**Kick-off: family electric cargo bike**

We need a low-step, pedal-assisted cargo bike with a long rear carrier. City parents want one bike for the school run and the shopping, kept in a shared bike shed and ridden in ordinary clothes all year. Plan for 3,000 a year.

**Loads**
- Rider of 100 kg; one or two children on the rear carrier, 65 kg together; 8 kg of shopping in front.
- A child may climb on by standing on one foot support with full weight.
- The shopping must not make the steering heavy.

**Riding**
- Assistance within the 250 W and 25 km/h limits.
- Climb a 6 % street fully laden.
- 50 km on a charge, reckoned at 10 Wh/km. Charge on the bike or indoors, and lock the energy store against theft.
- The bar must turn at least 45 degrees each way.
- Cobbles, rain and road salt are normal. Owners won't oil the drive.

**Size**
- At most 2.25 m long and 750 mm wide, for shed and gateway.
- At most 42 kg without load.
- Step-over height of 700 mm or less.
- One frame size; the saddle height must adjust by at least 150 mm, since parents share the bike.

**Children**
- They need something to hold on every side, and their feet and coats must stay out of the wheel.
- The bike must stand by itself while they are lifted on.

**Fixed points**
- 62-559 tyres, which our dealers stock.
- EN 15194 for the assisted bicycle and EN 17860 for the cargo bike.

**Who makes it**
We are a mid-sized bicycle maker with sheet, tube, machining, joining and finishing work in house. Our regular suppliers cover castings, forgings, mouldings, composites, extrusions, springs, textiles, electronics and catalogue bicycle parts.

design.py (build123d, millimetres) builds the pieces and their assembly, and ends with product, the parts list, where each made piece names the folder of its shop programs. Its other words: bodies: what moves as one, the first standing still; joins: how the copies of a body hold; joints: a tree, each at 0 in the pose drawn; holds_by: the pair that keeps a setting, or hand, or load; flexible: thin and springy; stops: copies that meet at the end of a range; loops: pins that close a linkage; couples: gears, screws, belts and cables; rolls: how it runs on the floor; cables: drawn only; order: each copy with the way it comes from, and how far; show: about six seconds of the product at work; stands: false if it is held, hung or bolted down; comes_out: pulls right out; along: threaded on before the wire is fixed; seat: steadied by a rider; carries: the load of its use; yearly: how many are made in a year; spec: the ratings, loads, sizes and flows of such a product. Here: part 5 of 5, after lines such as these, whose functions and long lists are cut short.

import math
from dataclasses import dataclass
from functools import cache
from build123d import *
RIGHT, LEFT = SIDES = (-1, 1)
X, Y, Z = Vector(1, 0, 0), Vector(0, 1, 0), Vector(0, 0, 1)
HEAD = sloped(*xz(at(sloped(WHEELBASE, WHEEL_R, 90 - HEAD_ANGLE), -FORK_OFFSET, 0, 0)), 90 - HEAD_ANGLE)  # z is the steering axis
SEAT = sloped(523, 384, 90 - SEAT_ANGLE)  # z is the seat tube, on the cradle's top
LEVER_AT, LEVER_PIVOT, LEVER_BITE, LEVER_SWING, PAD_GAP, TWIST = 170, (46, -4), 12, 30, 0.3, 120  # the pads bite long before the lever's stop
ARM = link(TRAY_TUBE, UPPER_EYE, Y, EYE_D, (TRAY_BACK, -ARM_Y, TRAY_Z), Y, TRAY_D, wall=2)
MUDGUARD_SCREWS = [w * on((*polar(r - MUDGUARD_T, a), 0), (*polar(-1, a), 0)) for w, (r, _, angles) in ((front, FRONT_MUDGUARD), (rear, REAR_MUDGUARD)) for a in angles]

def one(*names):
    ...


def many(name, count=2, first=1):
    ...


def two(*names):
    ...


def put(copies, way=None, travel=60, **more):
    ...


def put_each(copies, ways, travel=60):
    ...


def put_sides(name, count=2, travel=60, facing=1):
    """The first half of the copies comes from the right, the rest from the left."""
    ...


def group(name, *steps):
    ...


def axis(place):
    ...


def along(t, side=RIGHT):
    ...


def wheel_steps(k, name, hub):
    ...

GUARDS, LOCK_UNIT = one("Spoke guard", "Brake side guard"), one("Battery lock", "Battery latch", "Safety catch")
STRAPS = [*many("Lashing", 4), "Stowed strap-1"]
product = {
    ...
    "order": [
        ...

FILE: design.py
        *put("Rear mudguard", (-1, 0, -1), 500), *put("Mudguard bracket", path=[X * -30, Z * 160]), *put_each(many("Mudguard screw", 2, 2), map(axis, MUDGUARD_SCREWS[1:])),
        *put(two("Crown screw"), path=[Z * -30, Y * -300]), *put("Bracket nut", -axis(MUDGUARD_SCREWS[2]), 12), *put(GUARDS, -X, 720),
        *group("left slider", put("Slider left"), put(["Caliper-1", *two("Brake pad")], -Y), put(two("Adapter screw"), Y), put("Speed sensor", -Y), put("Sensor screw", -Y)),
        *put("@left slider", path=[Y * -40, Z * -200]), *put_sides("Slider bolt", 4), *put(two("Jack nut"), X, 10), *put(two("Jack screw"), X, 32),
        *group("cushion", put("Cushion board"), put("Cushion foam", Z), put("Cushion cover", Z)),
        *put("@cushion", path=[Z * 5, Y * -350]), *put(many("Cushion screw", 4), -Z, 30),
        *group("rear wheel", wheel_steps(1, "Rear", "Gear hub"), put("Rear sprocket", -Y), put("Circlip", -Y), put(one("Shift interface", "Shift drum"), -Y)),
        *put("@rear wheel", -Z, 600), *put_sides("No-turn washer"), *put_sides("Axle nut"),
        *group("chainset", put("Front sprocket"), put("Spider", -Y), put("Guard ring", -Y), put(many("Sprocket screw", 5), -Y)), *put("@chainset", -Y),
        *put("Lockring", -Y), *put("Crank right", -Y), *put("Crank left", Y), *put_sides("Crank bolt"),
        *(s for k in (1, 2) for s in put([f"Pedal axle-{k}", f"Pedal-{k}"], Y * SIDES[k - 1])), *put(["Pedal reflector-2", "Pedal reflector-3"], X, 20),
        *put(["Pedal reflector-1", "Pedal reflector-4"], -X, 20),
        *group("front wheel", wheel_steps(2, "Front", "Front hub")), *put("@front wheel", -HEAD.z_dir, 500), *put("Through axle", -Y, 170),
        *put(["Caliper-2", *many("Brake pad", 2, 3)], -X, 40), *put(two("Caliper screw"), Y),
        *put(["Stowed strap-1", *many("Top strap", 6), *many("Low strap", 4), *two("Rear stay strap", "Front stay strap")], in_place="tied"),
        *(s for k, side in zip((1, 2), SIDES) for s in [*group(f"footboard {k}", put([f"Board hoop-{k}"]), put([f"Board hanger-{k}", f"Board tab-{k}"], Y * -side),
                put([f"Board deck-{k}"], Z)),
                                                        *put(f"@footboard {k}", Y * side)]),
        *put_sides("Board bolt", 8),
        *group("tray", put("Lower hoop"), put(two("Tray bearer"), -Z), put("Tray floor", Z), put(two("Front post", "Inner post", "Corner post"), Z), put("Upper hoop", Z),
               put(two("Tray arm"), -along(ARM)), put_sides("Tray eye", 4), put_sides("Tray gusset"), put(many("Ring lug", 4), -Z)),
        *put("@tray", X, 200), *put_sides("Tray bolt", 4), *put(many("Lashing", 4), in_place="tied"),
        *(s for buckle, strap in zip(many("Buckle", 5), STRAPS) for s in put([buckle], along=strap)),

        *put("Seat collar", SEAT.z_dir), *put([*one("Seatpost", "Post head"), *two("Post link")], SEAT.z_dir, 160), *put("Collar screw", -Y), *put("Saddle", Z), *put_sides("Saddle clamp"),
        *put("Saddle bolt", -Y, 80), *put("Saddle nut", Y),
    ],
    "show": [{"light": True, "seconds": 0.5}, {"move": {"cranks": 360, "right pedal": -360, "left pedal": 360, "twist grip": 40}, "seconds": 3, "steady": True},
             {"move": {"right lever": -LEVER_BITE, "left lever": -LEVER_BITE, "fork": 45, "rear link": 14}, "seconds": 0.7},
             {"move": {"right lever": 0, "left lever": 0, "fork": 0, "rear link": 0, "steering": 30}, "seconds": 1},
             {"move": {"steering": 0}, "seconds": 0.8}],
    "carries": [{"on": one("Saddle"), "newtons": 1000}, {"on": one("Cushion cover"), "newtons": 640}, {"on": one("Tray floor"), "newtons": 80},
                {"on": one("Board deck"), "newtons": 640}],
    "seat": "Saddle-1",
    "stands": False,  # with its stand folded, the rider holds it
    "spec": {"volts": 36, "watts": 250, "use": "bicycle, outdoor"},
}
